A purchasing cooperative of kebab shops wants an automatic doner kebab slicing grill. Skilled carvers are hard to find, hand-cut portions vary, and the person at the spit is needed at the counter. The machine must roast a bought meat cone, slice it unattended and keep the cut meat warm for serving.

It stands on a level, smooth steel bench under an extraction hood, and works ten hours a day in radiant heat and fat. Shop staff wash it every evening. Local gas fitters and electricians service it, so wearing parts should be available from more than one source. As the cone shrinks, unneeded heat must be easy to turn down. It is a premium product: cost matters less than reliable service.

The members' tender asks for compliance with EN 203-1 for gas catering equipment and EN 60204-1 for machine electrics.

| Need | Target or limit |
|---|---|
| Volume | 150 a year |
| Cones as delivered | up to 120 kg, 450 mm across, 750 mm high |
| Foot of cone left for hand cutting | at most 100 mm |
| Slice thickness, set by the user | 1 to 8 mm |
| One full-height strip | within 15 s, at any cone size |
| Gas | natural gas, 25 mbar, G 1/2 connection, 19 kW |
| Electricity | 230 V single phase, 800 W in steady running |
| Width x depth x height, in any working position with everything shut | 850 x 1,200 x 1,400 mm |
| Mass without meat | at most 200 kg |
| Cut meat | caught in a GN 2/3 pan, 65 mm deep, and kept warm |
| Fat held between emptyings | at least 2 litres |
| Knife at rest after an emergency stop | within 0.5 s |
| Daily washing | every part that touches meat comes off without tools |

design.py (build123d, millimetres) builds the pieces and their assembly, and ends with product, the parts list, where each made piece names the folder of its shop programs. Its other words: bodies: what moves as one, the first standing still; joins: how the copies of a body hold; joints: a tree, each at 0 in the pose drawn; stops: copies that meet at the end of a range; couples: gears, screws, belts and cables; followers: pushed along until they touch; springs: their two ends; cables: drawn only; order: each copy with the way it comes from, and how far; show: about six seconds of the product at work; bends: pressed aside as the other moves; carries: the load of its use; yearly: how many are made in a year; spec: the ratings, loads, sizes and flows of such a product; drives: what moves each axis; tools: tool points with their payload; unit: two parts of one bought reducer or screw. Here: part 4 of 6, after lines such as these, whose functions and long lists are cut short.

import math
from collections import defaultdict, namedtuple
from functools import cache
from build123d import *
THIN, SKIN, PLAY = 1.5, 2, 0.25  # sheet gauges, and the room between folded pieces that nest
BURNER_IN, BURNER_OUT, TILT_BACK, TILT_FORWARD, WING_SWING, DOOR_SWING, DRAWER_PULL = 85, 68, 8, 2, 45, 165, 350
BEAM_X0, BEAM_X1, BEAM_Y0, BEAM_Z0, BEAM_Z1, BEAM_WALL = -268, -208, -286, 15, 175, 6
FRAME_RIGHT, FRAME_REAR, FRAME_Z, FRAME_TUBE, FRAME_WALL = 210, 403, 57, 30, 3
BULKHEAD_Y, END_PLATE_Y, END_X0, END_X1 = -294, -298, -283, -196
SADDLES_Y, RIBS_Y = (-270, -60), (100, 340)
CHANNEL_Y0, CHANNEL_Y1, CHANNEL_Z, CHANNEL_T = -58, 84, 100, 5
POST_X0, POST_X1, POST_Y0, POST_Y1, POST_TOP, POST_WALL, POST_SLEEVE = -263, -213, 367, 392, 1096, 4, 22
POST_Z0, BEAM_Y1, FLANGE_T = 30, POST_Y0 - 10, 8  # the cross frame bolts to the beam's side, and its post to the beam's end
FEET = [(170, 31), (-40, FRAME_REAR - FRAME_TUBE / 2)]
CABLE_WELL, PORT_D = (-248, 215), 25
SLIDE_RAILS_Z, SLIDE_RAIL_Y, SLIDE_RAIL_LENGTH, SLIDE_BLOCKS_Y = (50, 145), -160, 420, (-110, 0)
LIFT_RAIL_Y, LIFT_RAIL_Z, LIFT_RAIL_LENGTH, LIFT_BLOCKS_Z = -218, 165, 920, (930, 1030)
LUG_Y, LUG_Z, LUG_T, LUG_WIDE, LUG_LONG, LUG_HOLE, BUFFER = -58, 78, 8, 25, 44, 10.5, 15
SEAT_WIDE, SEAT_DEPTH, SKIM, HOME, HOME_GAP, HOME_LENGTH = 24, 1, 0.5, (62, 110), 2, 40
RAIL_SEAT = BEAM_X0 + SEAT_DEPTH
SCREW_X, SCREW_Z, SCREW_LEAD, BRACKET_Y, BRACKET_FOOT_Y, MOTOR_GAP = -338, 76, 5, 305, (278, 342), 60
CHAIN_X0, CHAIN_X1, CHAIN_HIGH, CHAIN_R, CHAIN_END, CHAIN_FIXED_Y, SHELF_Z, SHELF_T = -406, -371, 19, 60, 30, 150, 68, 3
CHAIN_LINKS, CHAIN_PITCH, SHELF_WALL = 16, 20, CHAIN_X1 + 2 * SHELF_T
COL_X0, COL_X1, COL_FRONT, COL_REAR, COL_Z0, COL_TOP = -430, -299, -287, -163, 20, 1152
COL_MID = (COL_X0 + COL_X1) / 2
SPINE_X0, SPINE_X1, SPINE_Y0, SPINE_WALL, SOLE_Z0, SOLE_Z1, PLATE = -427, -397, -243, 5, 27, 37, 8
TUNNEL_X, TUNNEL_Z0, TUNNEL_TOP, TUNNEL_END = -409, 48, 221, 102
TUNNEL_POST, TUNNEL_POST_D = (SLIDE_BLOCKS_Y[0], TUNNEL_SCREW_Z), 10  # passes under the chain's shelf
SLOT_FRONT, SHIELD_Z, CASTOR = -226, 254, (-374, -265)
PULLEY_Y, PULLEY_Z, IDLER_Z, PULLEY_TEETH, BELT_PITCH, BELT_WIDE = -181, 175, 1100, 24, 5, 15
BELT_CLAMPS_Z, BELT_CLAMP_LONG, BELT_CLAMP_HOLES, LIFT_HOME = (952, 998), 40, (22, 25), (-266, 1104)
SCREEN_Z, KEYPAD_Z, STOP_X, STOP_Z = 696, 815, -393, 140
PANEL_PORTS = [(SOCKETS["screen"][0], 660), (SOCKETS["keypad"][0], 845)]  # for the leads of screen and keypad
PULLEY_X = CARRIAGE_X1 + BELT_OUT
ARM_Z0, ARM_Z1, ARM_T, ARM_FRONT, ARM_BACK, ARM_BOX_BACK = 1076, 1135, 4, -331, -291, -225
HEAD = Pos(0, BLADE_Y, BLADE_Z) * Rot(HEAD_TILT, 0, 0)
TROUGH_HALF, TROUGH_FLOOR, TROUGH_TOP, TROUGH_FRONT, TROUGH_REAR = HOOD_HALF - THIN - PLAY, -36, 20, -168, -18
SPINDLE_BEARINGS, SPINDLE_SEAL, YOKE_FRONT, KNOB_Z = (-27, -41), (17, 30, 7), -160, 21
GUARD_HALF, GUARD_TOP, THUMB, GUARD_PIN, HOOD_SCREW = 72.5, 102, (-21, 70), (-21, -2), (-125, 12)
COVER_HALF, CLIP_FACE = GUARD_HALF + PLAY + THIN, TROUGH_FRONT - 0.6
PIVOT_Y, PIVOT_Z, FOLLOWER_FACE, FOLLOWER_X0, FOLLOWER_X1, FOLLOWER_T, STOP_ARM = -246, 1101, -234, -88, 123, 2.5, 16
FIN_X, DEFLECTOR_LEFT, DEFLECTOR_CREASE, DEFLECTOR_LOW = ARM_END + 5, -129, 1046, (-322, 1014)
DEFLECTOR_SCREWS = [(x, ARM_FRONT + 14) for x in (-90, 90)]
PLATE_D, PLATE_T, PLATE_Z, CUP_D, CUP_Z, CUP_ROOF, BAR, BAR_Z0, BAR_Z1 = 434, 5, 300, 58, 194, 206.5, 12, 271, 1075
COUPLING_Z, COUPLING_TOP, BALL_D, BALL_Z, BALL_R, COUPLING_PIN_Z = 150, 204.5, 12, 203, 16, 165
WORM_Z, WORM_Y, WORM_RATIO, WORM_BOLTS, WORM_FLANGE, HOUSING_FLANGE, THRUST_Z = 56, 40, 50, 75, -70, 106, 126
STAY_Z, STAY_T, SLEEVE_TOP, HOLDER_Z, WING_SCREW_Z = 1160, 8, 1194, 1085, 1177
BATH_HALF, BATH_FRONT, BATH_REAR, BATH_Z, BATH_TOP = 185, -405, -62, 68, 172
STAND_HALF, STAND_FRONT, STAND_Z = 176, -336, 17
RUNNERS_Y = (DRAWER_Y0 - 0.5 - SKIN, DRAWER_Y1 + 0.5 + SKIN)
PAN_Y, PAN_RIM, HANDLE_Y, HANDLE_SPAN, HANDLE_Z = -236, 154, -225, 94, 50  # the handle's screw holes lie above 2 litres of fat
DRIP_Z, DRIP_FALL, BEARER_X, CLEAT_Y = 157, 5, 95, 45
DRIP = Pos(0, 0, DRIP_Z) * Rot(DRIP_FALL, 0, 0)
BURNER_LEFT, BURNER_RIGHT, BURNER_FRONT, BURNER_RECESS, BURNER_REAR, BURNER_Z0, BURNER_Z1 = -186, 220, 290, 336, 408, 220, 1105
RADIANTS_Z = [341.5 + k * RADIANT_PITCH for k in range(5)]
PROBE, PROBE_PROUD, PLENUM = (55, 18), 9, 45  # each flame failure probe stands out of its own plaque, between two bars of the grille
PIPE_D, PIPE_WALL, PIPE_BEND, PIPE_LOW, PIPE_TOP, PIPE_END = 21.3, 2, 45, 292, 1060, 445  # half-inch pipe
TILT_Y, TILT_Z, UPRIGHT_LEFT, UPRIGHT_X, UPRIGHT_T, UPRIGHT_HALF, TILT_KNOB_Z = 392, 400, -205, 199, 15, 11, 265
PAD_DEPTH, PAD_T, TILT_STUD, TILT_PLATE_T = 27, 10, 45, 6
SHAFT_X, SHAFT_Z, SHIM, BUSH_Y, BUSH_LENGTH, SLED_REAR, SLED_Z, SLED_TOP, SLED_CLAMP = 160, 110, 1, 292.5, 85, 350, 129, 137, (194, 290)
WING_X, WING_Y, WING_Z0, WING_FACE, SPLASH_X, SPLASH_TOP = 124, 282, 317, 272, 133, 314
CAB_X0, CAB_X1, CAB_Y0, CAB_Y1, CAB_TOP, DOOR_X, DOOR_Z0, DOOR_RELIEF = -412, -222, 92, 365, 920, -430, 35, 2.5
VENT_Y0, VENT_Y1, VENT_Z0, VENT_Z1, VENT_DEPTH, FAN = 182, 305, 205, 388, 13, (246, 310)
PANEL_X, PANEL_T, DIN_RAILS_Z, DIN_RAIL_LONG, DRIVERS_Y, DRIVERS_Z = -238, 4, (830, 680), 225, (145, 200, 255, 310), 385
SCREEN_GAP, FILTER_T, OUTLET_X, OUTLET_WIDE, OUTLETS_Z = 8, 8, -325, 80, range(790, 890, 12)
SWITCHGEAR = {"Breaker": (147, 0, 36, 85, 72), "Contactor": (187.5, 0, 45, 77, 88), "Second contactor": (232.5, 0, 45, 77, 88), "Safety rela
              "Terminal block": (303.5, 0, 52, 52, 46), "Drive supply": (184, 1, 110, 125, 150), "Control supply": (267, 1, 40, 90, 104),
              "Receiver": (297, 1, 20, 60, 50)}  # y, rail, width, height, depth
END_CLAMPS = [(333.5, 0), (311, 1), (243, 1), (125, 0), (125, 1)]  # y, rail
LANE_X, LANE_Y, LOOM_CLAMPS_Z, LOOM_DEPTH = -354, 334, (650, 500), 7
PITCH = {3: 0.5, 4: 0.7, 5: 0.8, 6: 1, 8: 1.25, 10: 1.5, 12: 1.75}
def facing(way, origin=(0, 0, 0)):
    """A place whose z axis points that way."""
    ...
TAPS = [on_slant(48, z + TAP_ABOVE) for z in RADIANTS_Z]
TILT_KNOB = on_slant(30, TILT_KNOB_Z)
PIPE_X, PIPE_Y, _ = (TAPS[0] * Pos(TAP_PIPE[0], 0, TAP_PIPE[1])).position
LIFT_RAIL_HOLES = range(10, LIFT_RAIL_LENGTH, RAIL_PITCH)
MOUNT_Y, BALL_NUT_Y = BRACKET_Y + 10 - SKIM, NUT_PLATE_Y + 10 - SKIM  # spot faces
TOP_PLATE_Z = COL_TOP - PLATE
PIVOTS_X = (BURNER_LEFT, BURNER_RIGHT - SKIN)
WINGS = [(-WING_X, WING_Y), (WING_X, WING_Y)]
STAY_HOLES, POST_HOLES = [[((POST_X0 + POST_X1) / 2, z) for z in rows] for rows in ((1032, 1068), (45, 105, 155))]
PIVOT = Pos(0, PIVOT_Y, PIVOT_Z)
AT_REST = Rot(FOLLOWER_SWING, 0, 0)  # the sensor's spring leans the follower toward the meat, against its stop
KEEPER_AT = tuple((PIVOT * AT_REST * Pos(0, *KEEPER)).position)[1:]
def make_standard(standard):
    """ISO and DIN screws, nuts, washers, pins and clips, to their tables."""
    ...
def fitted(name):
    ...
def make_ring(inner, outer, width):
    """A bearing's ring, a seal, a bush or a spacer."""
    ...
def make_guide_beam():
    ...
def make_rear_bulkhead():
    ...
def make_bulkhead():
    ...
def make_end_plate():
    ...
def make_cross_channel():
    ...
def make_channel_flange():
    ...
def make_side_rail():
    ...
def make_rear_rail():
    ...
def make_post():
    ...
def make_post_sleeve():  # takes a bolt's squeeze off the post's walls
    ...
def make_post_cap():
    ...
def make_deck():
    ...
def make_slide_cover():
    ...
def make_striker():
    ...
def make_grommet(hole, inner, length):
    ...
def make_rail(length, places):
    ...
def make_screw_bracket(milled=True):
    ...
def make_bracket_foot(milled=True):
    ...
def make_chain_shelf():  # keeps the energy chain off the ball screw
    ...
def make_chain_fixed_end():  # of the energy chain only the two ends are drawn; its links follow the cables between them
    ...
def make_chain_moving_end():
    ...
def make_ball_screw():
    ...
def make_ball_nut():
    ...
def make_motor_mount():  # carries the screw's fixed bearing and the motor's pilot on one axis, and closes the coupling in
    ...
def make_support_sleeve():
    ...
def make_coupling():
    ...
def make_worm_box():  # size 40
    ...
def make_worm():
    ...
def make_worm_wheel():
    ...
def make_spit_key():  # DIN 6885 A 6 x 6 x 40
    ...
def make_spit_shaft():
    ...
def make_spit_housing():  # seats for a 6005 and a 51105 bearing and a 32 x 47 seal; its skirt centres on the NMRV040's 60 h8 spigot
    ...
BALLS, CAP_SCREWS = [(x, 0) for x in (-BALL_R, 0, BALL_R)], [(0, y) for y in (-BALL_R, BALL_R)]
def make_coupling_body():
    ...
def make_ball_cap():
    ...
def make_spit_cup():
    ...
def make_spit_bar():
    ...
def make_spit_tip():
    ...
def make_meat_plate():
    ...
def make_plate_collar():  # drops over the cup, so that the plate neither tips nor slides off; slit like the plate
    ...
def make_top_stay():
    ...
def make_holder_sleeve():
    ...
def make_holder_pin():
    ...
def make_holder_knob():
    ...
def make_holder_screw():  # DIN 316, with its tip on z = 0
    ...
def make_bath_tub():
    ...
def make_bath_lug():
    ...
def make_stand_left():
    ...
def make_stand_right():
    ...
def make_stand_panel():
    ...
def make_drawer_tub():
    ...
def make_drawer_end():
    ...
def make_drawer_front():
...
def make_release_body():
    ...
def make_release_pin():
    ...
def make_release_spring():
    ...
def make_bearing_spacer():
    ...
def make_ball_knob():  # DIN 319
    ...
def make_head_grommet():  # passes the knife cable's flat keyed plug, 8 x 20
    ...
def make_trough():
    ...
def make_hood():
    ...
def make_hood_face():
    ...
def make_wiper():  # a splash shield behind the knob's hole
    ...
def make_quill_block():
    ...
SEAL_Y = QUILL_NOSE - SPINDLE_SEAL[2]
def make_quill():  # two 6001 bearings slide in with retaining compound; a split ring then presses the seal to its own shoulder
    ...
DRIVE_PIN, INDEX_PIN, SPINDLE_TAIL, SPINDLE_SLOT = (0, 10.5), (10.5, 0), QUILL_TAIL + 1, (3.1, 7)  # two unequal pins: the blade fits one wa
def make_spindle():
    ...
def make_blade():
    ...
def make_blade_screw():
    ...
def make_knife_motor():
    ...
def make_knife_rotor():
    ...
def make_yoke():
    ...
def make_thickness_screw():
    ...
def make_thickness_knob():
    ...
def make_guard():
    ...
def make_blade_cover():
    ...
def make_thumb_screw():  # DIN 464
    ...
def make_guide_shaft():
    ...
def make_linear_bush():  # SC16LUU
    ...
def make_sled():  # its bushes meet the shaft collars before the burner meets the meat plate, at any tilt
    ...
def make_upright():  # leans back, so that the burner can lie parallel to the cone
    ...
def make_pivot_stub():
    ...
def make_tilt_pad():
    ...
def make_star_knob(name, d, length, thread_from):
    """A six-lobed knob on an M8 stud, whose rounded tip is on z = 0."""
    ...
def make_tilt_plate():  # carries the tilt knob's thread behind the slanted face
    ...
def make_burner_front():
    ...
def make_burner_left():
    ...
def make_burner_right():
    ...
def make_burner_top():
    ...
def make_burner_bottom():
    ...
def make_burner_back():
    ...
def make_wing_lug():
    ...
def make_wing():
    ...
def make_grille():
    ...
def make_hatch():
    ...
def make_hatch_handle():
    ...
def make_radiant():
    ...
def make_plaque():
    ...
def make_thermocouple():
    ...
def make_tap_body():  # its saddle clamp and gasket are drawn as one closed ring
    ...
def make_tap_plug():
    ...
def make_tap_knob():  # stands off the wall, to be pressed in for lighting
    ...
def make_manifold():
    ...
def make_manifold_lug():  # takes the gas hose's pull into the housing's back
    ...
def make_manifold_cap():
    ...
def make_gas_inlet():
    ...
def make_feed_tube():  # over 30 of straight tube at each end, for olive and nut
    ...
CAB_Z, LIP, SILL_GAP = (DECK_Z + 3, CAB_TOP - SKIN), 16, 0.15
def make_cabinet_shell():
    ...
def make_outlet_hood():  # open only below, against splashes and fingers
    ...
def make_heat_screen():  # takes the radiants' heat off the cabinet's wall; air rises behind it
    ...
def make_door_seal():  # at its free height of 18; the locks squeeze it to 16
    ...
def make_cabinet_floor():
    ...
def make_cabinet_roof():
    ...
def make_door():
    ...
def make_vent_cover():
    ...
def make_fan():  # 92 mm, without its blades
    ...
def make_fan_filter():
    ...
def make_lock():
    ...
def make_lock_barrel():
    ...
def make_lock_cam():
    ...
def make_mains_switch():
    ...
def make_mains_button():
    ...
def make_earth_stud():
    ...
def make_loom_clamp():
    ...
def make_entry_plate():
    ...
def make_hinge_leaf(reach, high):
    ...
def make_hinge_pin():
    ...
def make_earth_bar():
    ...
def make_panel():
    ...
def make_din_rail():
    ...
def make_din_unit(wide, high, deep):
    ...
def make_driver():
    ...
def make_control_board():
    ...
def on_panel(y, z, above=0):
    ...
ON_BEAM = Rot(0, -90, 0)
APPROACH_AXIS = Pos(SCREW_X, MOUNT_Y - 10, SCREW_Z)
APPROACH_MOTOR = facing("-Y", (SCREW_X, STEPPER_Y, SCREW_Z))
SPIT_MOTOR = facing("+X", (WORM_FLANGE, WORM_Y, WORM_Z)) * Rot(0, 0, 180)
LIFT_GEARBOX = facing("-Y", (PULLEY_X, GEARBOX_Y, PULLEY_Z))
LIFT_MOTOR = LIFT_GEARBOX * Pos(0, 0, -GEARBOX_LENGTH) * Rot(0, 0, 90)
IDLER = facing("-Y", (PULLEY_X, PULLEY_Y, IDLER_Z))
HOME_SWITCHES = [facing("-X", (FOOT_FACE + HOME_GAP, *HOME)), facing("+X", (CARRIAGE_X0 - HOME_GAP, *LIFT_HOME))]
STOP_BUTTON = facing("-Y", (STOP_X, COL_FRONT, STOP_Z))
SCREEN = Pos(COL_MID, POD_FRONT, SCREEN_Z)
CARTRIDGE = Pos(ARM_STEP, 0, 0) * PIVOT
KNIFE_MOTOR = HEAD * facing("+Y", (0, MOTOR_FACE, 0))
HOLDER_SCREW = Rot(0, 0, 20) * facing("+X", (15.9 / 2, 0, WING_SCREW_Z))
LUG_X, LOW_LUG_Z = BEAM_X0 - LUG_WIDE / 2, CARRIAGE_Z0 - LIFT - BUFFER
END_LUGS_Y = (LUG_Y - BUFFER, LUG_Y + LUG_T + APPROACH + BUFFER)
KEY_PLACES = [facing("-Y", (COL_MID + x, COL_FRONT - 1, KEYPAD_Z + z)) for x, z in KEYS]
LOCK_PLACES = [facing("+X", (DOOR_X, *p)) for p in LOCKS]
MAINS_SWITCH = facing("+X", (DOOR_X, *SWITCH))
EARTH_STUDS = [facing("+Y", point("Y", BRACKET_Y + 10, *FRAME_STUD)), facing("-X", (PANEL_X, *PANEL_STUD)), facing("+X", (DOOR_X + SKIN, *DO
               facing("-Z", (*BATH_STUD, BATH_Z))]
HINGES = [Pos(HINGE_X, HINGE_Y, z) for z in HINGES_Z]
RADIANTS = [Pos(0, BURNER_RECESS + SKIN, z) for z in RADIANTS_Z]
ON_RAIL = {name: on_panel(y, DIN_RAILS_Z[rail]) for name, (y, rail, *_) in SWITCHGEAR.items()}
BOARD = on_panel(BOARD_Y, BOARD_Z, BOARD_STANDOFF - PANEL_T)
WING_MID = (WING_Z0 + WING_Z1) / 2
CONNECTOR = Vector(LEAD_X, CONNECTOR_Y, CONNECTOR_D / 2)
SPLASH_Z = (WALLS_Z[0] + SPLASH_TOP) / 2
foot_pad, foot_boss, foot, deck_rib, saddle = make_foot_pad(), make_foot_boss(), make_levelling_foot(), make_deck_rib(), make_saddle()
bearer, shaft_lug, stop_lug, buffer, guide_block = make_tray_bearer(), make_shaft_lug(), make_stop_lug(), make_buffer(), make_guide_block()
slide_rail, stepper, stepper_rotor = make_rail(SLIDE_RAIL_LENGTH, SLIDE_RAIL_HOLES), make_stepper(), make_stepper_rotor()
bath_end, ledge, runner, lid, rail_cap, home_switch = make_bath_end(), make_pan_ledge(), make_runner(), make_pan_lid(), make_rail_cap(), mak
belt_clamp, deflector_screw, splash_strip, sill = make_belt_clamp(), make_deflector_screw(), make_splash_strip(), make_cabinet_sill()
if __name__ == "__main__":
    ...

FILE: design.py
    home_nut, contactor = make_ring_nut("Home switch nut", 8, 13, 1), make_din_unit(*SWITCHGEAR["Contactor"][2:])
    cheek, key, thumb_screw, guide_shaft, bush, upright = make_pod_cheek(), make_key(), make_thumb_screw(), make_guide_shaft(), make_linear_bush(), make_upright()
    stub, wing, wing_lug, grille, radiant, plaque, probe = make_pivot_stub(), make_wing(), make_wing_lug(), make_grille(), make_radiant(), make_plaque(), make_thermocouple()
    tap_body, tap_plug, tap_knob, tap_nut, feed_tube = make_tap_body(), make_tap_plug(), make_tap_knob(), make_ring_nut("Tap nut", 14, 19, 1), make_feed_tube()
    lock, lock_barrel, lock_nut, lock_cam = make_lock(), make_lock_barrel(), make_ring_nut("Lock nut", 19, 22, 1), make_lock_cam()
    frame_leaf, door_leaf, hinge_pin = make_hinge_leaf(20, -30), make_hinge_leaf(-20, 30), make_hinge_pin()
    din_rail, driver, earth_stud, end_clamp = make_din_rail(), make_driver(), make_earth_stud(), make_din_unit(8, 45, 35)
    assembly = Compound(children=[
        Location() * make_guide_beam(),  # Guide beam-1
        Location() * make_bulkhead(),  # Bulkhead-1
        Location() * make_rear_bulkhead(),  # Rear bulkhead-1
        Location() * make_end_plate(),  # End plate-1
        *[Pos(x, y, 0) * foot_pad for x, y in ((END_X0, END_PLATE_Y), (BEAM_X0 + 5, BEAM_Y1 - 52))],  # Foot pad
        *[Pos(*p, z) * foot_boss for p, z in zip(FEET, (CHANNEL_Z - CHANNEL_T, FRAME_Z))],  # Foot boss
        *[Pos(*p, 0) * foot for p in FEET],  # Levelling foot
        Location() * make_cross_channel(),  # Cross channel-1
        Location() * make_channel_flange(),  # Channel flange-1
        Location() * make_side_rail(),  # Side rail-1
        Location() * make_rear_rail(),  # Rear rail-1
        *[place * rail_cap for place in (Pos(FRAME_RIGHT, FRAME_REAR), Pos(POST_X1 + 2, FRAME_REAR) * Rot(0, 0, 90))],  # Rail cap
        Location() * make_post(),  # Post-1
        *[facing("+Y", (x, POST_Y0 + POST_WALL, z)) * make_post_sleeve() for x, z in STAY_HOLES + POST_HOLES],  # Post sleeve
        Location() * make_post_cap(),  # Post cap-1
        Location() * make_deck(),  # Deck-1
        *[Pos(0, y, 0) * deck_rib for y in RIBS_Y],  # Deck rib
        *[Pos(0, y, 0) * saddle for y in SADDLES_Y],  # Saddle
        Location() * make_slide_cover(),  # Slide cover-1
        *[Pos(x, 0, 0) * bearer for x in (-BEARER_X, BEARER_X)],  # Tray bearer
        *[Pos(x, y, 0) * shaft_lug for y in (CHANNEL_Y1, FRAME_REAR) for x in (-SHAFT_X, SHAFT_X)],  # Shaft lug
        *[Pos(LUG_X, y, LUG_Z) * stop_lug for y in (END_LUGS_Y[0] - LUG_T, END_LUGS_Y[1])],  # Stop lug
        Plane((SPINE_X1 + LUG_LONG, LIFT_RAIL_Y, LOW_LUG_Z - LUG_T), (0, -1, 0), (-1, 0, 0)).location * stop_lug,  # Stop lug-3
        *[facing(way, (LUG_X, y, LUG_Z + LUG_HOLE)) * buffer for way, y in zip(("+Y", "-Y"), END_LUGS_Y)],  # Buffer
        Pos(SPINE_X1 + LUG_LONG - LUG_HOLE, LIFT_RAIL_Y, LOW_LUG_Z) * buffer,  # Buffer-3
        facing("-Z", (*TOP_BUFFER, TOP_PLATE_Z)) * buffer,  # Buffer-4
        *[place * home_switch for place in HOME_SWITCHES],  # Home switch
        *[place * home_nut for place in (facing("-X", (BEAM_X0, *HOME)), facing("+X", (SWITCH_LUG_X, *LIFT_HOME)))],  # Home switch nut
        *[Pos(RAIL_SEAT, SLIDE_RAIL_Y, z) * ON_BEAM * slide_rail for z in SLIDE_RAILS_Z],  # Slide rail
        *[Pos(RAIL_SEAT, y, z) * ON_BEAM * guide_block for z in SLIDE_RAILS_Z for y in SLIDE_BLOCKS_Y],  # Guide block
        *[facing("+X", (SPINE_X1, LIFT_RAIL_Y, z)) * guide_block for z in LIFT_BLOCKS_Z],  # Guide block
        Location() * make_screw_bracket(),  # Screw bracket-1
        Location() * make_bracket_foot(),  # Bracket foot-1
        Location() * make_chain_shelf(),  # Chain shelf-1
        Location() * make_chain_fixed_end(),  # Chain fixed end-1
        Location() * make_chain_moving_end(),  # Chain moving end-1
        APPROACH_AXIS * make_ball_screw(),  # Ball screw-1
        Pos(SCREW_X, BALL_NUT_Y, SCREW_Z) * make_ball_nut(),  # Ball nut-1
        APPROACH_AXIS * make_motor_mount(),  # Motor mount-1
        APPROACH_AXIS * make_support_sleeve(),  # Support sleeve-1
        APPROACH_AXIS * Pos(0, 35, 0) * make_coupling(),  # Jaw coupling-1
        APPROACH_MOTOR * stepper,  # Approach motor-1
        APPROACH_MOTOR * stepper_rotor,  # Approach rotor-1
        # Spit
        Pos(0, 0, WORM_Z) * make_worm_box(),  # Worm box-1
        Pos(0, WORM_Y, WORM_Z) * make_worm(),  # Worm-1
        Pos(0, 0, WORM_Z) * make_worm_wheel(),  # Worm wheel-1
        SPIT_MOTOR * stepper,  # Spit motor-1
        SPIT_MOTOR * stepper_rotor,  # Spit rotor-1
        Location() * make_spit_housing(),  # Spit housing-1
        Pos(0, 0, CHANNEL_Z) * make_ring(32.06, 47, 12),  # Spit bearing outer-1
        Pos(0, 0, CHANNEL_Z) * make_ring(25, 32, 12),  # Spit bearing inner-1
        Pos(0, 0, THRUST_Z) * make_ring(26, 42, 7),  # Thrust bearing seat-1
        Pos(0, 0, THRUST_Z + 7) * make_ring(25, 42, 4),  # Thrust bearing washer-1
        Pos(0, 0, COUPLING_Z - 9) * make_ring(32, 47, 7),  # Spit seal-1
        Location() * make_spit_shaft(),  # Spit shaft-1
        Location() * make_spit_key(),  # Spit key-1
        Location() * make_coupling_body(),  # Coupling body-1
        facing("+X", (-25, 0, COUPLING_PIN_Z)) * make_standard("ISO2338 6x50"),  # Coupling pin-1
        *[Pos(*p, BALL_Z) * make_standard("BALL 12") for p in BALLS],  # Drive ball
        Location() * make_ball_cap(),  # Ball cap-1
        Location() * make_spit_cup(),  # Spit cup-1
        Location() * make_spit_bar(),  # Spit bar-1
        Pos(0, 0, BAR_Z1) * make_spit_tip(),  # Spit tip-1
        Pos(0, 0, PLATE_Z) * make_meat_plate(),  # Meat plate-1
        Location() * make_plate_collar(),  # Plate collar-1
        Location() * make_top_stay(),  # Top stay-1
        Rot(0, 0, 20) * make_holder_sleeve(),  # Holder sleeve-1
        Location() * make_holder_pin(),  # Holder pin-1
        Pos(0, 0, HOLDER_Z) * make_ring(10.05, 14, 20),  # Holder bush-1
        Pos(0, 0, SLEEVE_TOP) * make_holder_knob(),  # Holder knob-1
        HOLDER_SCREW * make_holder_screw(),  # Holder screw-1
        # Bath and trays
        Location() * make_bath_tub(),  # Bath tub-1
        *[Pos(side * (BATH_HALF - SKIN / 2), 0, 0) * bath_end for side in (-1, 1)],  # Bath end
        *[Pos(0, PAN_Y, 0) * Rot(0, 0, turn) * Pos(BATH_HALF - SKIN, 0, 0) * ledge for turn in (180, 0)],  # Pan ledge
        Location() * make_bath_lug(),  # Bath lug-1
        Location() * make_stand_left(),  # Stand left-1
        Location() * make_stand_right(),  # Stand right-1
        Location() * make_stand_panel(),  # Stand panel-1
        *[Pos(0, y, 0) * Rot(0, 0, turn) * runner for y, turn in zip(RUNNERS_Y, (0, 180))],  # Runner
        Location() * make_drawer_tub(),  # Drawer tub-1
        Location() * make_drawer_end(),  # Drawer end-1
        Location() * make_drawer_front(),  # Drawer front-1
        Location() * make_lead_clamp(),  # Lead clamp-1
        facing("-Y", CONNECTOR) * make_connector_half(),  # Bath plug-1
        facing("+Y", CONNECTOR) * make_connector_half(),  # Bath socket-1
        Pos(STAND_HALF + SKIN, HANDLE_Y, HANDLE_Z) * make_drawer_handle(),  # Drawer handle-1
        Pos(0, HEATER_Y, BATH_Z) * make_heater(),  # Bath heater-1
        Pos(0, PAN_Y, PAN_RIM) * make_meat_pan(),  # Meat pan-1
        *[Pos(0, PAN_Y, PAN_RIM + 0.8) * Rot(0, 0, turn) * lid for turn in (180, 0)],  # Pan lid
        Location() * make_tray(),  # Tray-1
        Location() * make_tray_upstand(),  # Tray upstand-1
        DRIP * make_drip_tray(),  # Drip tray-1
        Location() * make_drip_collar(),  # Drip collar-1
        DRIP * make_drip_cleat(),  # Drip cleat-1
        # Column
        Location() * make_spine(),  # Spine-1
        Location() * make_sole(),  # Sole-1
        Location() * make_motor_plate(),  # Motor plate-1
        Location() * make_foot_plate(),  # Foot plate-1
        Location() * make_nut_plate(),  # Nut plate-1
        Location() * make_tunnel_bar(),  # Tunnel bar-1
        Location() * make_switch_lug(),  # Switch lug-1
        Location() * make_top_plate(),  # Top plate-1
        Location() * make_striker(),  # Striker-1
        facing("+X", (TUNNEL_X + SKIN, *TUNNEL_POST)) * make_tunnel_post(),  # Tunnel post-1
        Pos(*CASTOR, 0) * make_castor(),  # Castor-1
        facing("+X", (SPINE_X1, LIFT_RAIL_Y, LIFT_RAIL_Z)) * make_rail(LIFT_RAIL_LENGTH, LIFT_RAIL_HOLES),  # Lift rail-1
        LIFT_GEARBOX * make_gearbox(),  # Lift gearbox-1
        LIFT_GEARBOX * make_planet_carrier(),  # Planet carrier-1
        LIFT_GEARBOX * make_sun_shaft(),  # Sun shaft-1
        LIFT_MOTOR * make_servo(),  # Lift motor-1
        LIFT_MOTOR * make_servo_rotor(),  # Lift rotor-1
        facing("-Y", (PULLEY_X, PULLEY_Y, PULLEY_Z)) * make_drive_pulley(),  # Drive pulley-1
        IDLER * make_idler(),  # Idler-1
        IDLER * Pos(0, 0, -11.5) * make_ring(6.05, 14, 23),  # Idler sleeve-1
        Location() * make_idler_fork(),  # Idler fork-1
        IDLER * Pos(0, 0, -16) * make_standard("ISO2338 6x32"),  # Idler axle-1
        Pos(PULLEY_X, PULLEY_Y, (PULLEY_Z + IDLER_Z) / 2) * make_belt(),  # Lift belt-1
        *[Pos(0, 0, z) * belt_clamp for z in BELT_CLAMPS_Z],  # Belt clamp
        Location() * make_junction_box(),  # Junction box-1
        Location() * make_cable_anchor(),  # Cable anchor-1
        Location() * make_column_shell(),  # Column shell-1
        *[facing("+Y", (x, COL_FRONT + SKIN, z)) * make_grommet(16, 10, SKIN) for x, z in PANEL_PORTS],  # Panel grommet
        Location() * make_heat_shield(),  # Heat shield-1
        Location() * make_column_cap(),  # Column cap-1
        Location() * make_front_brush(),  # Front brush-1
        Location() * make_belt_guard(),  # Belt guard-1
        Location() * make_rear_brush(),  # Rear brush-1
        Location() * make_bristles(),  # Rear bristles-1
        Location() * make_tunnel(),  # Tunnel-1
        Location() * make_pod(),  # Pod-1
        *[Pos(x, 0, 0) * cheek for x in (COL_X0, COL_X1 - THIN)],  # Pod cheek
        SCREEN * make_screen(),  # Touchscreen-1
        SCREEN * make_screen_glass(),  # Screen glass-1
        SCREEN * make_screen_clamp(),  # Screen clamp-1
        Pos(COL_MID, COL_FRONT, KEYPAD_Z) * make_keypad(),  # Keypad-1
        KEY_PLACES[0] * key,  # Red key-1
        KEY_PLACES[1] * key,  # Yellow key-1
        KEY_PLACES[2] * key,  # Green key-1
        *[place * key for place in KEY_PLACES[3:]],  # Orange key
        STOP_BUTTON * make_stop_body(),  # Stop button-1
        STOP_BUTTON * make_stop_head(),  # Stop mushroom-1
        STOP_BUTTON * Pos(0, 0, -SKIN - 4) * make_ring_nut("Stop nut", 22, 27, 1),  # Stop nut-1
        # Arm
        Location() * make_carriage(),  # Carriage-1
        Location() * make_tongue(),  # Tongue-1
        Location() * make_arm_floor(),  # Arm floor-1
        Location() * make_arm_hatch(),  # Arm hatch-1
        Location() * make_arm_roof(),  # Arm roof-1
        Location() * make_arm_end_roof(),  # Arm end roof-1
        Location() * make_arm_root(),  # Arm root-1
        Location() * make_arm_front(),  # Arm front-1
        Location() * make_arm_back(),  # Arm back-1
        Location() * make_arm_box_back(),  # Arm box back-1
        Location() * make_arm_bulkhead(),  # Arm bulkhead-1
        Location() * make_arm_end(),  # Arm end-1
        Location() * make_deflector(),  # Deflector-1
        *[Pos(*p, ARM_Z1 + SKIN) * deflector_screw for p in DEFLECTOR_SCREWS],  # Deflector screw
        PIVOT * AT_REST * make_follower(),  # Follower-1
        CARTRIDGE * make_cartridge(),  # Cartridge-1
        CARTRIDGE * AT_REST * make_follower_shaft(),  # Follower shaft-1
        *[CARTRIDGE * facing("+X", (x, 0, 0)) * make_ring(10.66, 16, 5) for x in (-6, -1)],  # Follower bearing outer
        *[CARTRIDGE * facing("+X", (x, 0, 0)) * make_ring(8, 10.6, 5) for x in (-6, -1)],  # Follower bearing inner
        CARTRIDGE * facing("+X", (-6.75, 0, 0)) * make_standard("DIN6799 6"),  # Follower clip-1
        CARTRIDGE * make_angle_sensor(),  # Angle sensor-1
        CARTRIDGE * facing("-X", (-23, 0, 0)) * make_ring_nut("Sensor nut", 12, 17, 1),  # Sensor nut-1
        CARTRIDGE * AT_REST * make_sensor_rotor(),  # Sensor rotor-1
        facing("-X", (FIN_X, PIVOT_Y - STOP_ARM, PIVOT_Z)) * make_standard("ISO2338 5x12"),  # Follower stop-1
        facing("+X", (FOLLOWER_X1 + 0.3, *KEEPER_AT)) * make_standard("ISO2338 4x8"),  # Follower keeper-1
        PIVOT * facing("+X", (FIN_X, 0, 0)) * make_ring(14.2, 18, SKIN),  # Release washer-1
        PIVOT * make_release_body(),  # Release body-1
        PIVOT * make_release_pin(),  # Release pin-1
        PIVOT * facing("+X", (SPRING_SEAT, 0, 0)) * make_release_spring(),  # Release spring-1
        PIVOT * Pos(RELEASE_END, 0, 0) * make_ball_knob(),  # Ball knob-1
        # Head
        HEAD * make_trough(),  # Trough-1
        HEAD * make_head_grommet(),  # Head grommet-1
        HEAD * make_hood(),  # Hood-1
        Location() * make_hood_face(),  # Hood face-1
        Location() * make_wiper(),  # Wiper-1
        HEAD * make_quill_block(),  # Quill block-1
        HEAD * make_quill(),  # Quill-1
        HEAD * make_spindle(),  # Spindle-1
        *[HEAD * facing("+Y", (0, y, 0)) * make_ring(17.16, 28, 8) for y in SPINDLE_BEARINGS],  # Spindle bearing outer
        *[HEAD * facing("+Y", (0, y, 0)) * make_ring(12, 17.1, 8) for y in SPINDLE_BEARINGS],  # Spindle bearing inner
        HEAD * facing("+Y", (0, SPINDLE_BEARINGS[1] + 8, 0)) * make_bearing_spacer(),  # Bearing spacer-1
        HEAD * facing("+Y", (0, SEAL_Y, 0)) * make_ring(*SPINDLE_SEAL),  # Spindle seal-1
        HEAD * facing("+Y", (0, SPINDLE_BEARINGS[1] - 1.25, 0)) * make_standard("DIN6799 10"),  # Spindle clip-1
        HEAD * facing("+Y", (DRIVE_PIN[0], -6.3, DRIVE_PIN[1])) * make_standard("ISO2338 3x6"),  # Drive pin-1
        HEAD * facing("+Y", (INDEX_PIN[0], -6.3, INDEX_PIN[1])) * make_standard("ISO2338 2x6"),  # Index pin-1
        HEAD * facing("-Y") * make_blade(),  # Blade-1
        HEAD * make_blade_screw(),  # Blade screw-1
        KNIFE_MOTOR * make_knife_motor(),  # Knife motor-1
        KNIFE_MOTOR * make_knife_rotor(),  # Knife rotor-1
        HEAD * make_yoke(),  # Yoke-1
        HEAD * facing("+Y", (0, YOKE_FRONT + 3, KNOB_Z)) * make_ring_nut("Yoke nut", 6, 11, PITCH[6], 5),  # Yoke nut-1
        HEAD * Pos(0, 0, KNOB_Z) * make_thickness_screw(),  # Thickness screw-1
        HEAD * facing("+Y", (0, CLIP_FACE, KNOB_Z)) * make_ring(6.2, 11, TROUGH_FRONT - CLIP_FACE),  # Wave washer-1
        HEAD * facing("+Y", (0, CLIP_FACE - 0.7, KNOB_Z)) * make_standard("DIN6799 5"),  # Thickness clip-1
        HEAD * Pos(0, 0, KNOB_Z) * make_thickness_knob(),  # Thickness knob-1
        HEAD * make_guard(),  # Guard-1
        *[HEAD * facing(way, (side * (GUARD_HALF - 3), *GUARD_PIN)) * make_standard("ISO2338 4x8") for side, way in ((-1, "-X"), (1, "+X"))],  # Guard pin
        HEAD * make_blade_cover(),  # Blade cover-1
        *[HEAD * facing(way, (side * COVER_HALF, *THUMB)) * thumb_screw for side, way in ((-1, "-X"), (1, "+X"))],  # Thumb screw
        # Burner unit
        *[Pos(x, 0, SHAFT_Z) * guide_shaft for x in (-SHAFT_X, SHAFT_X)],  # Guide shaft
        *[facing("-Y", (x, FRAME_REAR, SHAFT_Z)) * make_ring(6.1, 12, SHIM) for x in (-SHAFT_X, SHAFT_X)],  # Shaft shim
        *[Pos(x, BUSH_Y, SHAFT_Z) * bush for x in (-SHAFT_X, SHAFT_X)],  # Linear bush
        *[facing("-Y", (x, BUSH_Y - BUSH_LENGTH / 2 - BURNER_IN, SHAFT_Z)) * make_ring(16, 30, 12) for x in (-SHAFT_X, SHAFT_X)],  # Shaft collar
        Location() * make_sled(),  # Sled-1

        *[Pos(x, 0, 0) * upright for x in (UPRIGHT_LEFT, UPRIGHT_X)],  # Upright
        Pos(*SLED_CLAMP, FRAME_Z + FRAME_TUBE) * make_star_knob("Sled clamp", 30, 52, 5),  # Sled clamp-1
        *[Pos(x, TILT_Y, TILT_Z) * stub for x in PIVOTS_X],  # Pivot stub
        TILT_KNOB * make_tilt_pad(),  # Tilt pad-1
        TILT_KNOB * Pos(0, 0, -PAD_DEPTH) * make_star_knob("Tilt knob", 50, TILT_STUD, 5),  # Tilt knob-1
        TILT_KNOB * make_tilt_plate(),  # Tilt plate-1
        Location() * make_burner_front(),  # Burner front-1
        Location() * make_burner_left(),  # Burner left side-1
        Location() * make_burner_right(),  # Burner right side-1
        Location() * make_burner_top(),  # Burner top-1
        Location() * make_burner_bottom(),  # Burner bottom-1
        Location() * make_burner_back(),  # Burner back-1
        *[Pos(*p, WING_Z0) * wing_lug for p in WINGS],  # Wing lug
        *[Pos(side * SPLASH_X, BURNER_FRONT, SPLASH_Z) * Rot(0, turn, 0) * splash_strip for side, turn in ((-1, 180), (1, 0))],  # Splash strip
        *[Pos(*p, WING_MID) * Rot(0, turn, 0) * wing for p, turn in zip(WINGS, (180, 0))],  # Wing
        *[Pos(0, BURNER_RECESS, z) * grille for z in RADIANTS_Z],  # Grille
        Location() * make_hatch(),  # Hatch-1
        Location() * make_hatch_handle(),  # Hatch handle-1
        *[place * radiant for place in RADIANTS],  # Radiant
        *[place * plaque for place in RADIANTS],  # Ceramic plaque
        *[place * Pos(PROBE[0], 0, PROBE[1]) * probe for place in RADIANTS],  # Thermocouple
        *[place * tap_body for place in TAPS],  # Gas tap
        *[place * tap_plug for place in TAPS],  # Tap plug
        *[place * tap_nut for place in TAPS],  # Tap nut
        *[place * tap_knob for place in TAPS],  # Tap knob
        *[Pos(0, 0, z) * feed_tube for z in RADIANTS_Z],  # Feed tube
        Location() * make_manifold(),  # Manifold-1
        Pos(PIPE_X, PIPE_Y, PIPE_TOP) * make_manifold_cap(),  # Manifold cap-1
        Location() * make_manifold_lug(),  # Manifold lug-1
        Pos(PIPE_X, PIPE_END, PIPE_LOW) * make_gas_inlet(),  # Gas inlet-1
        # Cabinet
        Location() * make_cabinet_shell(),  # Cabinet shell-1
        Location() * make_cabinet_floor(),  # Cabinet floor-1
        Pos(*CABLE_WELL, CAB_Z[0]) * make_grommet(PORT_D, 22, CAB_Z[0] - BEAM_Z1 + BEAM_WALL + 2),  # Well grommet-1
        Location() * make_cabinet_roof(),  # Cabinet roof-1
        *[Pos(0, 0, z) * sill for z in (CAB_Z[0], CAB_TOP - LIP + 1)],  # Cabinet sill
        Location() * make_outlet_hood(),  # Outlet hood-1
        Location() * make_heat_screen(),  # Heat screen-1
        Location() * make_door(),  # Door-1
        Location() * make_vent_cover(),  # Vent cover-1
        Location() * make_door_seal(),  # Door seal-1
        Pos(DOOR_X + SKIN, *FAN) * make_fan_filter(),  # Fan filter-1
        Pos(DOOR_X + SKIN + FILTER_T, *FAN) * make_fan(),  # Fan-1
        *[place * lock for place in LOCK_PLACES],  # Lock
        *[place * lock_barrel for place in LOCK_PLACES],  # Lock barrel
        *[place * Pos(0, 0, SKIN) * lock_nut for place in [*LOCK_PLACES, MAINS_SWITCH]],  # Lock nut
        *[place * lock_cam for place in LOCK_PLACES],  # Lock cam
        MAINS_SWITCH * make_mains_switch(),  # Mains switch-1
        MAINS_SWITCH * make_mains_button(),  # Mains button-1
        *[place * hinge_pin for place in HINGES],  # Hinge pin
        *[place * frame_leaf for place in HINGES],  # Frame leaf
        *[place * door_leaf for place in HINGES],  # Door leaf
        Location() * make_earth_bar(),  # Earth bar-1
        *[place * earth_stud for place in EARTH_STUDS],  # Earth stud
        Location() * make_entry_plate(),  # Entry plate-1
        Pos(LANE_X, CAB_Y1 - SKIN, LOOM_CLAMPS_Z[0]) * Rot(0, 0, 180) * make_loom_clamp(),  # Cable clamp-1
        Pos(DOOR_X + SKIN, LANE_Y, LOOM_CLAMPS_Z[1]) * Rot(0, 0, -90) * make_loom_clamp(),  # Cable clamp-2
        Location() * make_panel(),  # Mounting panel-1
        *[on_panel(230, z) * din_rail for z in DIN_RAILS_Z],  # DIN rail
        *[on_panel(y, DIN_RAILS_Z[rail]) * end_clamp for y, rail in END_CLAMPS],  # End clamp
        ON_RAIL["Breaker"] * make_din_unit(*SWITCHGEAR["Breaker"][2:]),  # Breaker-1
        *[ON_RAIL[name] * contactor for name in ("Contactor", "Second contactor")],  # Contactor
        ON_RAIL["Safety relay"] * make_din_unit(*SWITCHGEAR["Safety relay"][2:]),  # Safety relay-1
        ON_RAIL["Terminal block"] * make_din_unit(*SWITCHGEAR["Terminal block"][2:]),  # Terminal block-1
        ON_RAIL["Drive supply"] * make_din_unit(*SWITCHGEAR["Drive supply"][2:]),  # Drive supply-1
        ON_RAIL["Control supply"] * make_din_unit(*SWITCHGEAR["Control supply"][2:]),  # Control supply-1
        ON_RAIL["Receiver"] * make_din_unit(*SWITCHGEAR["Receiver"][2:]),  # Receiver-1
        on_panel(DRIVERS_Y[0], DRIVERS_Z) * driver,  # Spit driver-1
        on_panel(DRIVERS_Y[1], DRIVERS_Z) * driver,  # Approach driver-1
        on_panel(DRIVERS_Y[2], DRIVERS_Z) * driver,  # Lift driver-1
        on_panel(DRIVERS_Y[3], DRIVERS_Z) * driver,  # Knife driver-1
        BOARD * make_control_board(),  # Control board-1
        # Fasteners
        *fitted("End plate screw"),  # End plate screw
        *fitted("Gland"),  # Gland
        *fitted("Flange screw"),  # Flange screw
        *fitted("Post bolt"),  # Post bolt
        *fitted("Slide rail screw"),  # Slide rail screw
        *fitted("Slide block screw"),  # Slide block screw
        *fitted("Ball nut screw"),  # Ball nut screw
        *fitted("Bracket screw"),  # Bracket screw
        *fitted("Mount washer"),  # Mount washer
        *fitted("Mount screw"),  # Mount screw
        *fitted("Shelf screw"),  # Shelf screw
        *fitted("Fixed end screw"),  # Fixed end screw
        *fitted("Moving end screw"),  # Moving end screw
        *fitted("Approach motor screw"),  # Approach motor screw
        *fitted("Worm box screw"),  # Worm box screw
        *fitted("Spit motor screw"),  # Spit motor screw
        *fitted("Stay bolt"),  # Stay bolt
        *fitted("Stay nut"),  # Stay nut
        *fitted("Lift rail screw"),  # Lift rail screw
        *fitted("Lift block washer"),  # Lift block washer
        *fitted("Lift block screw"),  # Lift block screw
        *fitted("Gearbox screw"),  # Gearbox screw
        *fitted("Lift motor screw"),  # Lift motor screw
        *fitted("Tension screw"),  # Tension screw
        *fitted("Belt clamp screw"),  # Belt clamp screw
        *fitted("Junction screw"),  # Junction screw
        *fitted("Anchor screw"),  # Anchor screw
        *fitted("Shell screw"),  # Shell screw
        *fitted("Shield screw"),  # Shield screw
        *fitted("Front brush screw"),  # Front brush screw
        *fitted("Rear brush screw"),  # Rear brush screw
        *fitted("Cap screw"),  # Cap screw
        *fitted("Tunnel screw"),  # Tunnel screw
        *fitted("Pod nut"),  # Pod nut
        *fitted("Pod screw"),  # Pod screw
        *fitted("Quill block screw"),  # Quill block screw
        *fitted("Knife motor screw"),  # Knife motor screw
        *fitted("Left hood nut"),  # Left hood nut
        *fitted("Right hood nut"),  # Right hood nut
        *fitted("Left hood screw"),  # Left hood screw
        *fitted("Right hood screw"),  # Right hood screw
        *fitted("Left guard nut"),  # Left guard nut
        *fitted("Right guard nut"),  # Right guard nut
        *fitted("Knob screw"),  # Knob screw
        *fitted("Wiper screw"),  # Wiper screw
        *fitted("Wiper nut"),  # Wiper nut
        *fitted("Cartridge screw"),  # Cartridge screw
        *fitted("Arm hatch screw"),  # Arm hatch screw
        *fitted("Front shaft screw"),  # Front shaft screw
        *fitted("Rear shaft screw"),  # Rear shaft screw
        *fitted("Bush screw"),  # Bush screw
        *fitted("Keeper nut"),  # Keeper nut
        *fitted("Pivot screw"),  # Pivot screw
        *fitted("Pivot bolt"),  # Pivot bolt
        *fitted("Pivot washer"),  # Pivot washer
        *fitted("Pivot nut"),  # Pivot nut
        *fitted("Manifold screw"),  # Manifold screw
        *fitted("Tilt plate screw"),  # Tilt plate screw
        *fitted("Bottom nut"),  # Bottom nut
        *fitted("Bottom screw"),  # Bottom screw
        *fitted("Radiant screw"),  # Radiant screw
        *fitted("Hatch screw"),  # Hatch screw
        *fitted("Hatch nut"),  # Hatch nut
        *fitted("Left back nut"),  # Left back nut
        *fitted("Right back nut"),  # Right back nut
        *fitted("Back screw"),  # Back screw
        *fitted("Wing screw"),  # Wing screw
        *fitted("Wing spring washer"),  # Wing spring washer
        *fitted("Wing nut"),  # Wing nut
        *fitted("Handle screw"),  # Handle screw
        *fitted("Cabinet screw"),  # Cabinet screw
        *fitted("Panel standoff"),  # Panel standoff
        *fitted("Panel screw"),  # Panel screw
        *fitted("Screen standoff"),  # Screen standoff
        *fitted("Screen screw"),  # Screen screw
        *fitted("DIN rail screw"),  # DIN rail screw
        *fitted("Driver screw"),  # Driver screw
        *fitted("Board standoff"),  # Board standoff
        *fitted("Board screw"),  # Board screw
        *fitted("Fan nut"),  # Fan nut
        *fitted("Fan screw"),  # Fan screw
        *fitted("Cam screw"),  # Cam screw
        *fitted("Earth bar screw"),  # Earth bar screw
        *fitted("Ball cap screw"),  # Ball cap screw
    ])


# ======== The product
STEEL, CLINCH_STEEL, BRUSHED = "stainless steel 304", "stainless steel 17-4PH", "stainless steel"
MADE = """Guide beam, Bulkhead, End plate, Foot pad, Foot boss, Cross channel, Side rail, Rear rail, Rail cap, Post, Post sleeve, Post cap, Deck, Deck rib, Saddle,
Slide cover, Tray bearer, Shaft lug, Stop lug, Screw bracket, Bracket foot, Spit housing, Spit shaft, Coupling body, Ball cap, Spit cup, Spit bar, Spit tip, Meat plate,
Top stay, Holder sleeve, Holder pin, Holder knob, Bath tub, Bath end, Pan ledge, Bath lug, Stand left, Stand panel, Pan lid, Tray, Tray upstand, Drip tray, Drip collar,
Drip cleat, Spine, Sole, Motor plate, Foot plate, Nut plate, Top plate, Striker, Tunnel post, Idler fork, Column shell, Heat shield, Belt guard, Column cap, Tunnel, Pod,
Pod cheek, Carriage, Tongue, Arm floor, Arm roof, Arm end roof, Arm root, Arm front, Arm back, Arm box back, Arm bulkhead, Arm end, Deflector, Follower, Cartridge,
Follower shaft, Release body, Release pin, Release spring, Trough, Hood, Hood face, Wiper, Quill block, Quill, Spindle, Bearing spacer, Blade, Yoke, Thickness screw,
Thickness knob, Guard, Blade cover, Sled, Upright, Pivot stub, Tilt pad, Burner front, Burner left side, Burner right side, Burner top, Burner bottom, Burner back,
Wing lug, Wing, Grille, Hatch, Hatch handle, Feed tube, Manifold, Manifold cap, Manifold lug, Gas inlet, Cabinet shell, Cabinet floor, Cabinet roof, Door, Vent cover,
Mounting panel, Control board, Rear bulkhead, Channel flange, Chain shelf, Plate collar, Stand right, Runner, Drawer tub, Drawer end, Drawer front, Tunnel bar,
Switch lug, Arm hatch, Tilt plate, Splash strip, Cabinet sill, Outlet hood, Heat screen"""
OTHER_MATERIALS = {"Wiper": ("acetal (POM)", "white plastic"), "Quill block": ("acetal (POM)", "white plastic"), "Blade": ("stainless steel 420", BRUSHED),
                   "Feed tube": ("copper", "copper"), "Control board": ("FR4", "green plastic")}
LOW_BLACK, GREY, ALUMINIUM = "#1c1c1e plastic", "#b9bcc0 plastic", "aluminium"
STEPPER = "closed-loop stepper motor NEMA 23, 2 N m, 48 V 4 A, with encoder"
# What it is sold as, then its pieces: (name, finish, grams)
BOUGHT = {
    "levelling foot M10, 50 mm": [("Levelling foot", "#b8401c plastic", 90)],
    "rubber buffer 20 x 15, M6 stud": [("Buffer", "black rubber", 10)],
    "inductive home switch M8 x 40, 24 V, 4 mm range": [("Home switch", "nickel", 18)],
    "lock nut M8 x 1": [("Home switch nut", "nickel", 3)],
    "cable grommet with sleeve, for a 25 mm hole": [("Well grommet", "black rubber", 10)],
    "cable grommet for a 16 mm hole": [("Panel grommet", "black rubber", 1)],
    "oval cable grommet 28 x 13": [("Head grommet", "black rubber", 2)],
    "self-adhesive cable clamp for a 6 mm cable": [("Lead clamp", GREY, 3)],
    "inline mains connector, three poles, 250 V 16 A, IP67": [("Bath plug", LOW_BLACK, 15), ("Bath socket", LOW_BLACK, 15)],
    "profile rail HGR20, 420 long": [("Slide rail", "steel", 930)],
    "profile rail HGR20, 920 long": [("Lift rail", "steel", 2030)],
    "profile rail block HGH20CA, with wipers": [("Guide block", "steel", 300)],
    "ball screw 16 x 5 with flange nut SFU1605": [("Ball screw", "steel", 470), ("Ball nut", "steel", 170)],
    "motor mount for NEMA 23, 60 square, with fixed bearing 12 and lock nut": [("Motor mount", "black paint", 520), ("Support sleeve", "steel", 60)],
    f"energy chain 35 x 19, R{CHAIN_R}, {CHAIN_LINKS} links of {CHAIN_PITCH}, with end brackets": [("Chain fixed end", LOW_BLACK, 70), ("Chain moving end", LOW_BLACK, 70)],
    "jaw coupling 25 x 30 with clamp hubs, bores 8 and 10": [("Jaw coupling", ALUMINIUM, 35)],
    STEPPER + " (approach)": [("Approach motor", "black paint", 950), ("Approach rotor", "steel", 350)],
    STEPPER + " (spit)": [("Spit motor", "black paint", 950), ("Spit rotor", "steel", 350)],
    "worm gearbox NMRV040, 50:1, input with clamp ring": [("Worm box", "#3b5f9a paint", 1450), ("Worm", "steel", 250), ("Worm wheel", "bronze", 600)],
    "BEARING 6005": [("Spit bearing outer", "steel", None), ("Spit bearing inner", "steel", None)],
    "thrust ball bearing 51105": [("Thrust bearing seat", "steel", 38), ("Thrust bearing washer", "steel", 21)],
    "lip seal 32 x 47 x 7, FKM": [("Spit seal", "black rubber", 10)],
    "parallel key DIN 6885 A 6 x 6 x 40": [("Spit key", "steel", 11)],
    "ISO2338 6x50": [("Coupling pin", BRUSHED, None)],
    "BALL 12": [("Drive ball", BRUSHED, None)],
    "bronze bush 10 x 14 x 20": [("Holder bush", "bronze", 12)],
    "wing screw DIN 316 M6 x 16": [("Holder screw", BRUSHED, 12)],
    "bridge handle with M6 brass inserts, 94 mm centres": [("Drawer handle", LOW_BLACK, 60)],
    "self-adhesive heating mat 230 V 400 W with 30-90 C thermostat and thermal fuse": [("Bath heater", "#b8401c rubber", 350)],
    "gastronorm pan GN 2/3, 65 deep, with sunk handles": [("Meat pan", BRUSHED, 1100)],
    "spring-loaded ball castor with M8 stud": [("Castor", BRUSHED, 70)],
    "planetary gearbox PLE60, 10:1, input with clamp ring": [("Lift gearbox", ALUMINIUM, 600), ("Planet carrier", "steel", 280), ("Sun shaft", "steel", 100)],
    "servo motor 60 mm, 48 V 200 W, 0.64 N m, absolute encoder, power-off brake 1.3 N m": [("Lift motor", "black paint", 1150), ("Lift rotor", "steel", 350)],
    "toothed pulley HTD 5M, 24 teeth, keyed bore 14 with clamp hub": [("Drive pulley", ALUMINIUM, 60)],
    "idler pulley HTD 5M, 24 teeth, on ball bearings": [("Idler", ALUMINIUM, 60), ("Idler sleeve", "steel", 25)],
    "toothed belt HTD 5M by the metre, 5 mm pitch, 15 wide, 1970 long": [("Lift belt", "black rubber", 120)],
    "ISO2338 6x32": [("Idler axle", BRUSHED, None)],
    "belt clamp plate HTD 5M, 15 wide": [("Belt clamp", ALUMINIUM, 22)],
    "junction box with seven keyed M12 sockets, 63 V 12 A": [("Junction box", GREY, 180)],
    "cable clamp block for two cables": [("Cable anchor", LOW_BLACK, 16)],
    "brush strip in a black anodised holder, side fixing": [("Front brush", LOW_BLACK, 180)],
    "brush strip in a black anodised holder, back fixing": [("Rear brush", LOW_BLACK, 180), ("Rear bristles", LOW_BLACK, 40)],
    "touchscreen 4.3 inch, 24 V 6 W, RS-485": [("Touchscreen", "#3a3a3c plastic", 250), ("Screen glass", "#8e959b plastic", 30)],
    "panel clamp frame for the touchscreen": [("Screen clamp", LOW_BLACK, 20)],
    "self-adhesive membrane keypad, six keys: five on a resistor ladder, the green one on two wires of its own":
        [("Keypad", "#a9adb3 plastic", 12), ("Red key", "#d0203a plastic", 1), ("Yellow key", "#e0bc20 plastic", 1),
         ("Green key", "#1f9a5a plastic", 1), ("Orange key", "#e07a28 plastic", 1)],
    "emergency stop button 22 mm, two contacts, latching": [("Stop button", "#f2ea10 plastic", 45), ("Stop mushroom", "#d81808 plastic", 15)],
    "ring nut M22 x 1": [("Stop nut", LOW_BLACK, 3)],
    "BEARING 688": [("Follower bearing outer", "steel", None), ("Follower bearing inner", "steel", None)],
    "DIN6799 6": [("Follower clip", BRUSHED, None)],
    "Hall angle sensor 5 V with return spring, 0.15 N m": [("Angle sensor", LOW_BLACK, 20), ("Sensor rotor", "brass", 3)],
    "ISO2338 5x12": [("Follower stop", BRUSHED, None)],
    "lock nut M12 x 1": [("Sensor nut", "nickel", 4)],
    "spacer ring 14.2 x 18 x 2": [("Release washer", BRUSHED, 1.5)],
    "flat knurled screw DIN 653 M4 x 8": [("Deflector screw", BRUSHED, 6)],
    "ball knob DIN 319, 24 mm, M5": [("Ball knob", LOW_BLACK, 10)],
    "BEARING 6001": [("Spindle bearing outer", "steel", None), ("Spindle bearing inner", "steel", None)],
    "lip seal 17 x 30 x 7, FKM": [("Spindle seal", "black rubber", 5)],
    "DIN6799 10": [("Spindle clip", BRUSHED, None)],
    "ISO2338 3x6": [("Drive pin", BRUSHED, None)],
    "ISO2338 2x6": [("Index pin", BRUSHED, None)],
    "slicer blade screw M6, 24 mm head": [("Blade screw", BRUSHED, 10)],
    "brushless motor 57 mm, 48 V 125 W, 0.3 N m, 4000 rpm, with Hall encoder": [("Knife motor", "black paint", 650), ("Knife rotor", "steel", 300)],
    "weld nut DIN 929 M6, stainless": [("Yoke nut", BRUSHED, 3)],
    "wave spring washer 6.2 x 11, 1.4 high when free, 30 N at 0.6": [("Wave washer", BRUSHED, 0.15)],
    "DIN6799 5": [("Thickness clip", BRUSHED, None)],
    "ISO2338 4x8": [("Guard pin", BRUSHED, None), ("Follower keeper", BRUSHED, None)],
    "knurled thumb screw DIN 464 M5 x 8": [("Thumb screw", BRUSHED, 16)],
    "stainless precision shaft 16 h6 x 312, ends tapped M6": [("Guide shaft", "chrome", 490)],
    "shim ring DIN 988 6 x 12, 0.5 to 1.5 thick to suit the welded frame": [("Shaft shim", BRUSHED, 0.6)],
    "linear ball bush block SC16LUU": [("Linear bush", ALUMINIUM, 370)],
    "shaft collar 16, one-piece clamp": [("Shaft collar", BRUSHED, 45)],
    "star knob screw 30 mm, M8 x 52": [("Sled clamp", LOW_BLACK, 32)],
    "star knob screw 50 mm, M8 x 45": [("Tilt knob", LOW_BLACK, 55)],
    "ceramic infrared gas radiant 3.8 kW, with jet for G20 at 25 mbar": [("Radiant", BRUSHED, 900), ("Ceramic plaque", "#f6a552 paint", 250)],
    "flame failure thermocouple M8 x 1, tip 4 x 48": [("Thermocouple", BRUSHED, 10)],
    "saddle-clamp gas tap with flame failure magnet": [("Gas tap", "brass", 170), ("Tap plug", "brass", 35)],
    "panel nut M14 x 1": [("Tap nut", "brass", 5)],
    "gas tap knob 54 mm, bakelite": [("Tap knob", LOW_BLACK, 30)],
    "fan 92 mm, 24 V 2 W": [("Fan", LOW_BLACK, 90)],
    "washable fan filter 92 mm": [("Fan filter", LOW_BLACK, 20)],
    "self-adhesive hollow door seal 10 x 18, EPDM": [("Door seal", "black rubber", 130)],
    "quarter-turn lock": [("Lock", "chrome", 25), ("Lock barrel", "chrome", 20)],
    "lock nut M19 x 1": [("Lock nut", "zinc steel", 6)],
    "quarter-turn lock cam, 60 long": [("Lock cam", "zinc steel", 28)],
    "latching mains switch 19 mm, two poles, 250 V 10 A, with 24 V lamp": [("Mains switch", "#b01828 plastic", 16), ("Mains button", "#b01828 plastic", 3)],
    "earth weld stud M5 x 12 with ring terminal, toothed washer and nut": [("Earth stud", BRUSHED, 5)],
    "membrane cable entry plate for a 96 x 27 hole": [("Entry plate", "black rubber", 15)],
    "self-adhesive cable clamp, 44 wide": [("Cable clamp", GREY, 7)],
    "end clamp for DIN rail": [("End clamp", GREY, 8)],
    "weld-on hinge leaf, lower, stainless": [("Frame leaf", BRUSHED, 25)],
    "weld-on hinge leaf, upper, stainless": [("Door leaf", BRUSHED, 25)],
    "hinge pin 5 x 60 with head": [("Hinge pin", BRUSHED, 11)],
    "earth bar": [("Earth bar", "brass", 50)],
    "DIN rail 35 x 7.5, 225 long, for units that clip on": [("DIN rail", "zinc steel", 70)],
    "circuit breaker with 30 mA residual current trip, two poles, 230 V C10": [("Breaker", GREY, 230)],
    "contactor 24 V coil, 25 A DC, with mirror contact": [("Contactor", GREY, 480)],
    "safety relay 24 V, two channels, monitored manual reset, contacts instant and delayed by 0.5 s": [("Safety relay", "#f2ea10 plastic", 190)],
    "terminal block, ten ways, 24 A": [("Terminal block", GREY, 110)],
    "power supply 230 V to 48 V 20 A, 26 A for 3 s": [("Drive supply", ALUMINIUM, 2400)],
    "power supply 230 V to 24 V 2.5 A": [("Control supply", "#3b5f9a plastic", 330)],
    "remote control receiver 433 MHz, 5 V, with a connector for the outside antenna": [("Receiver", GREY, 45)],
    "closed-loop stepper driver 48 V 6 A (spit)": [("Spit driver", "black paint", 280)],
    "closed-loop stepper driver 48 V 6 A (approach)": [("Approach driver", "black paint", 280)],
    "servo driver 48 V, 20 A peak, with braking resistor, brake output and alarm output": [("Lift driver", "black paint", 380)],
    "brushless driver 48 V, 10 A peak, that brakes when its run input is off": [("Knife driver", "black paint", 280)],
}
PIECES = {}
for name in MADE.replace("\n", " ").split(", "):
    material, finish = OTHER_MATERIALS.get(name, (STEEL, BRUSHED))
    PIECES[name] = {"folder": name.lower().replace(" ", "_"), "material": material, "finish": finish}
for sold_as, parts in BOUGHT.items():
    for name, finish, grams in parts:
        PIECES[name] = {"bought": sold_as, "finish": finish, **({"grams": grams} if grams else {}), **({"material": STEEL} if finish == BRUSHED else {})}
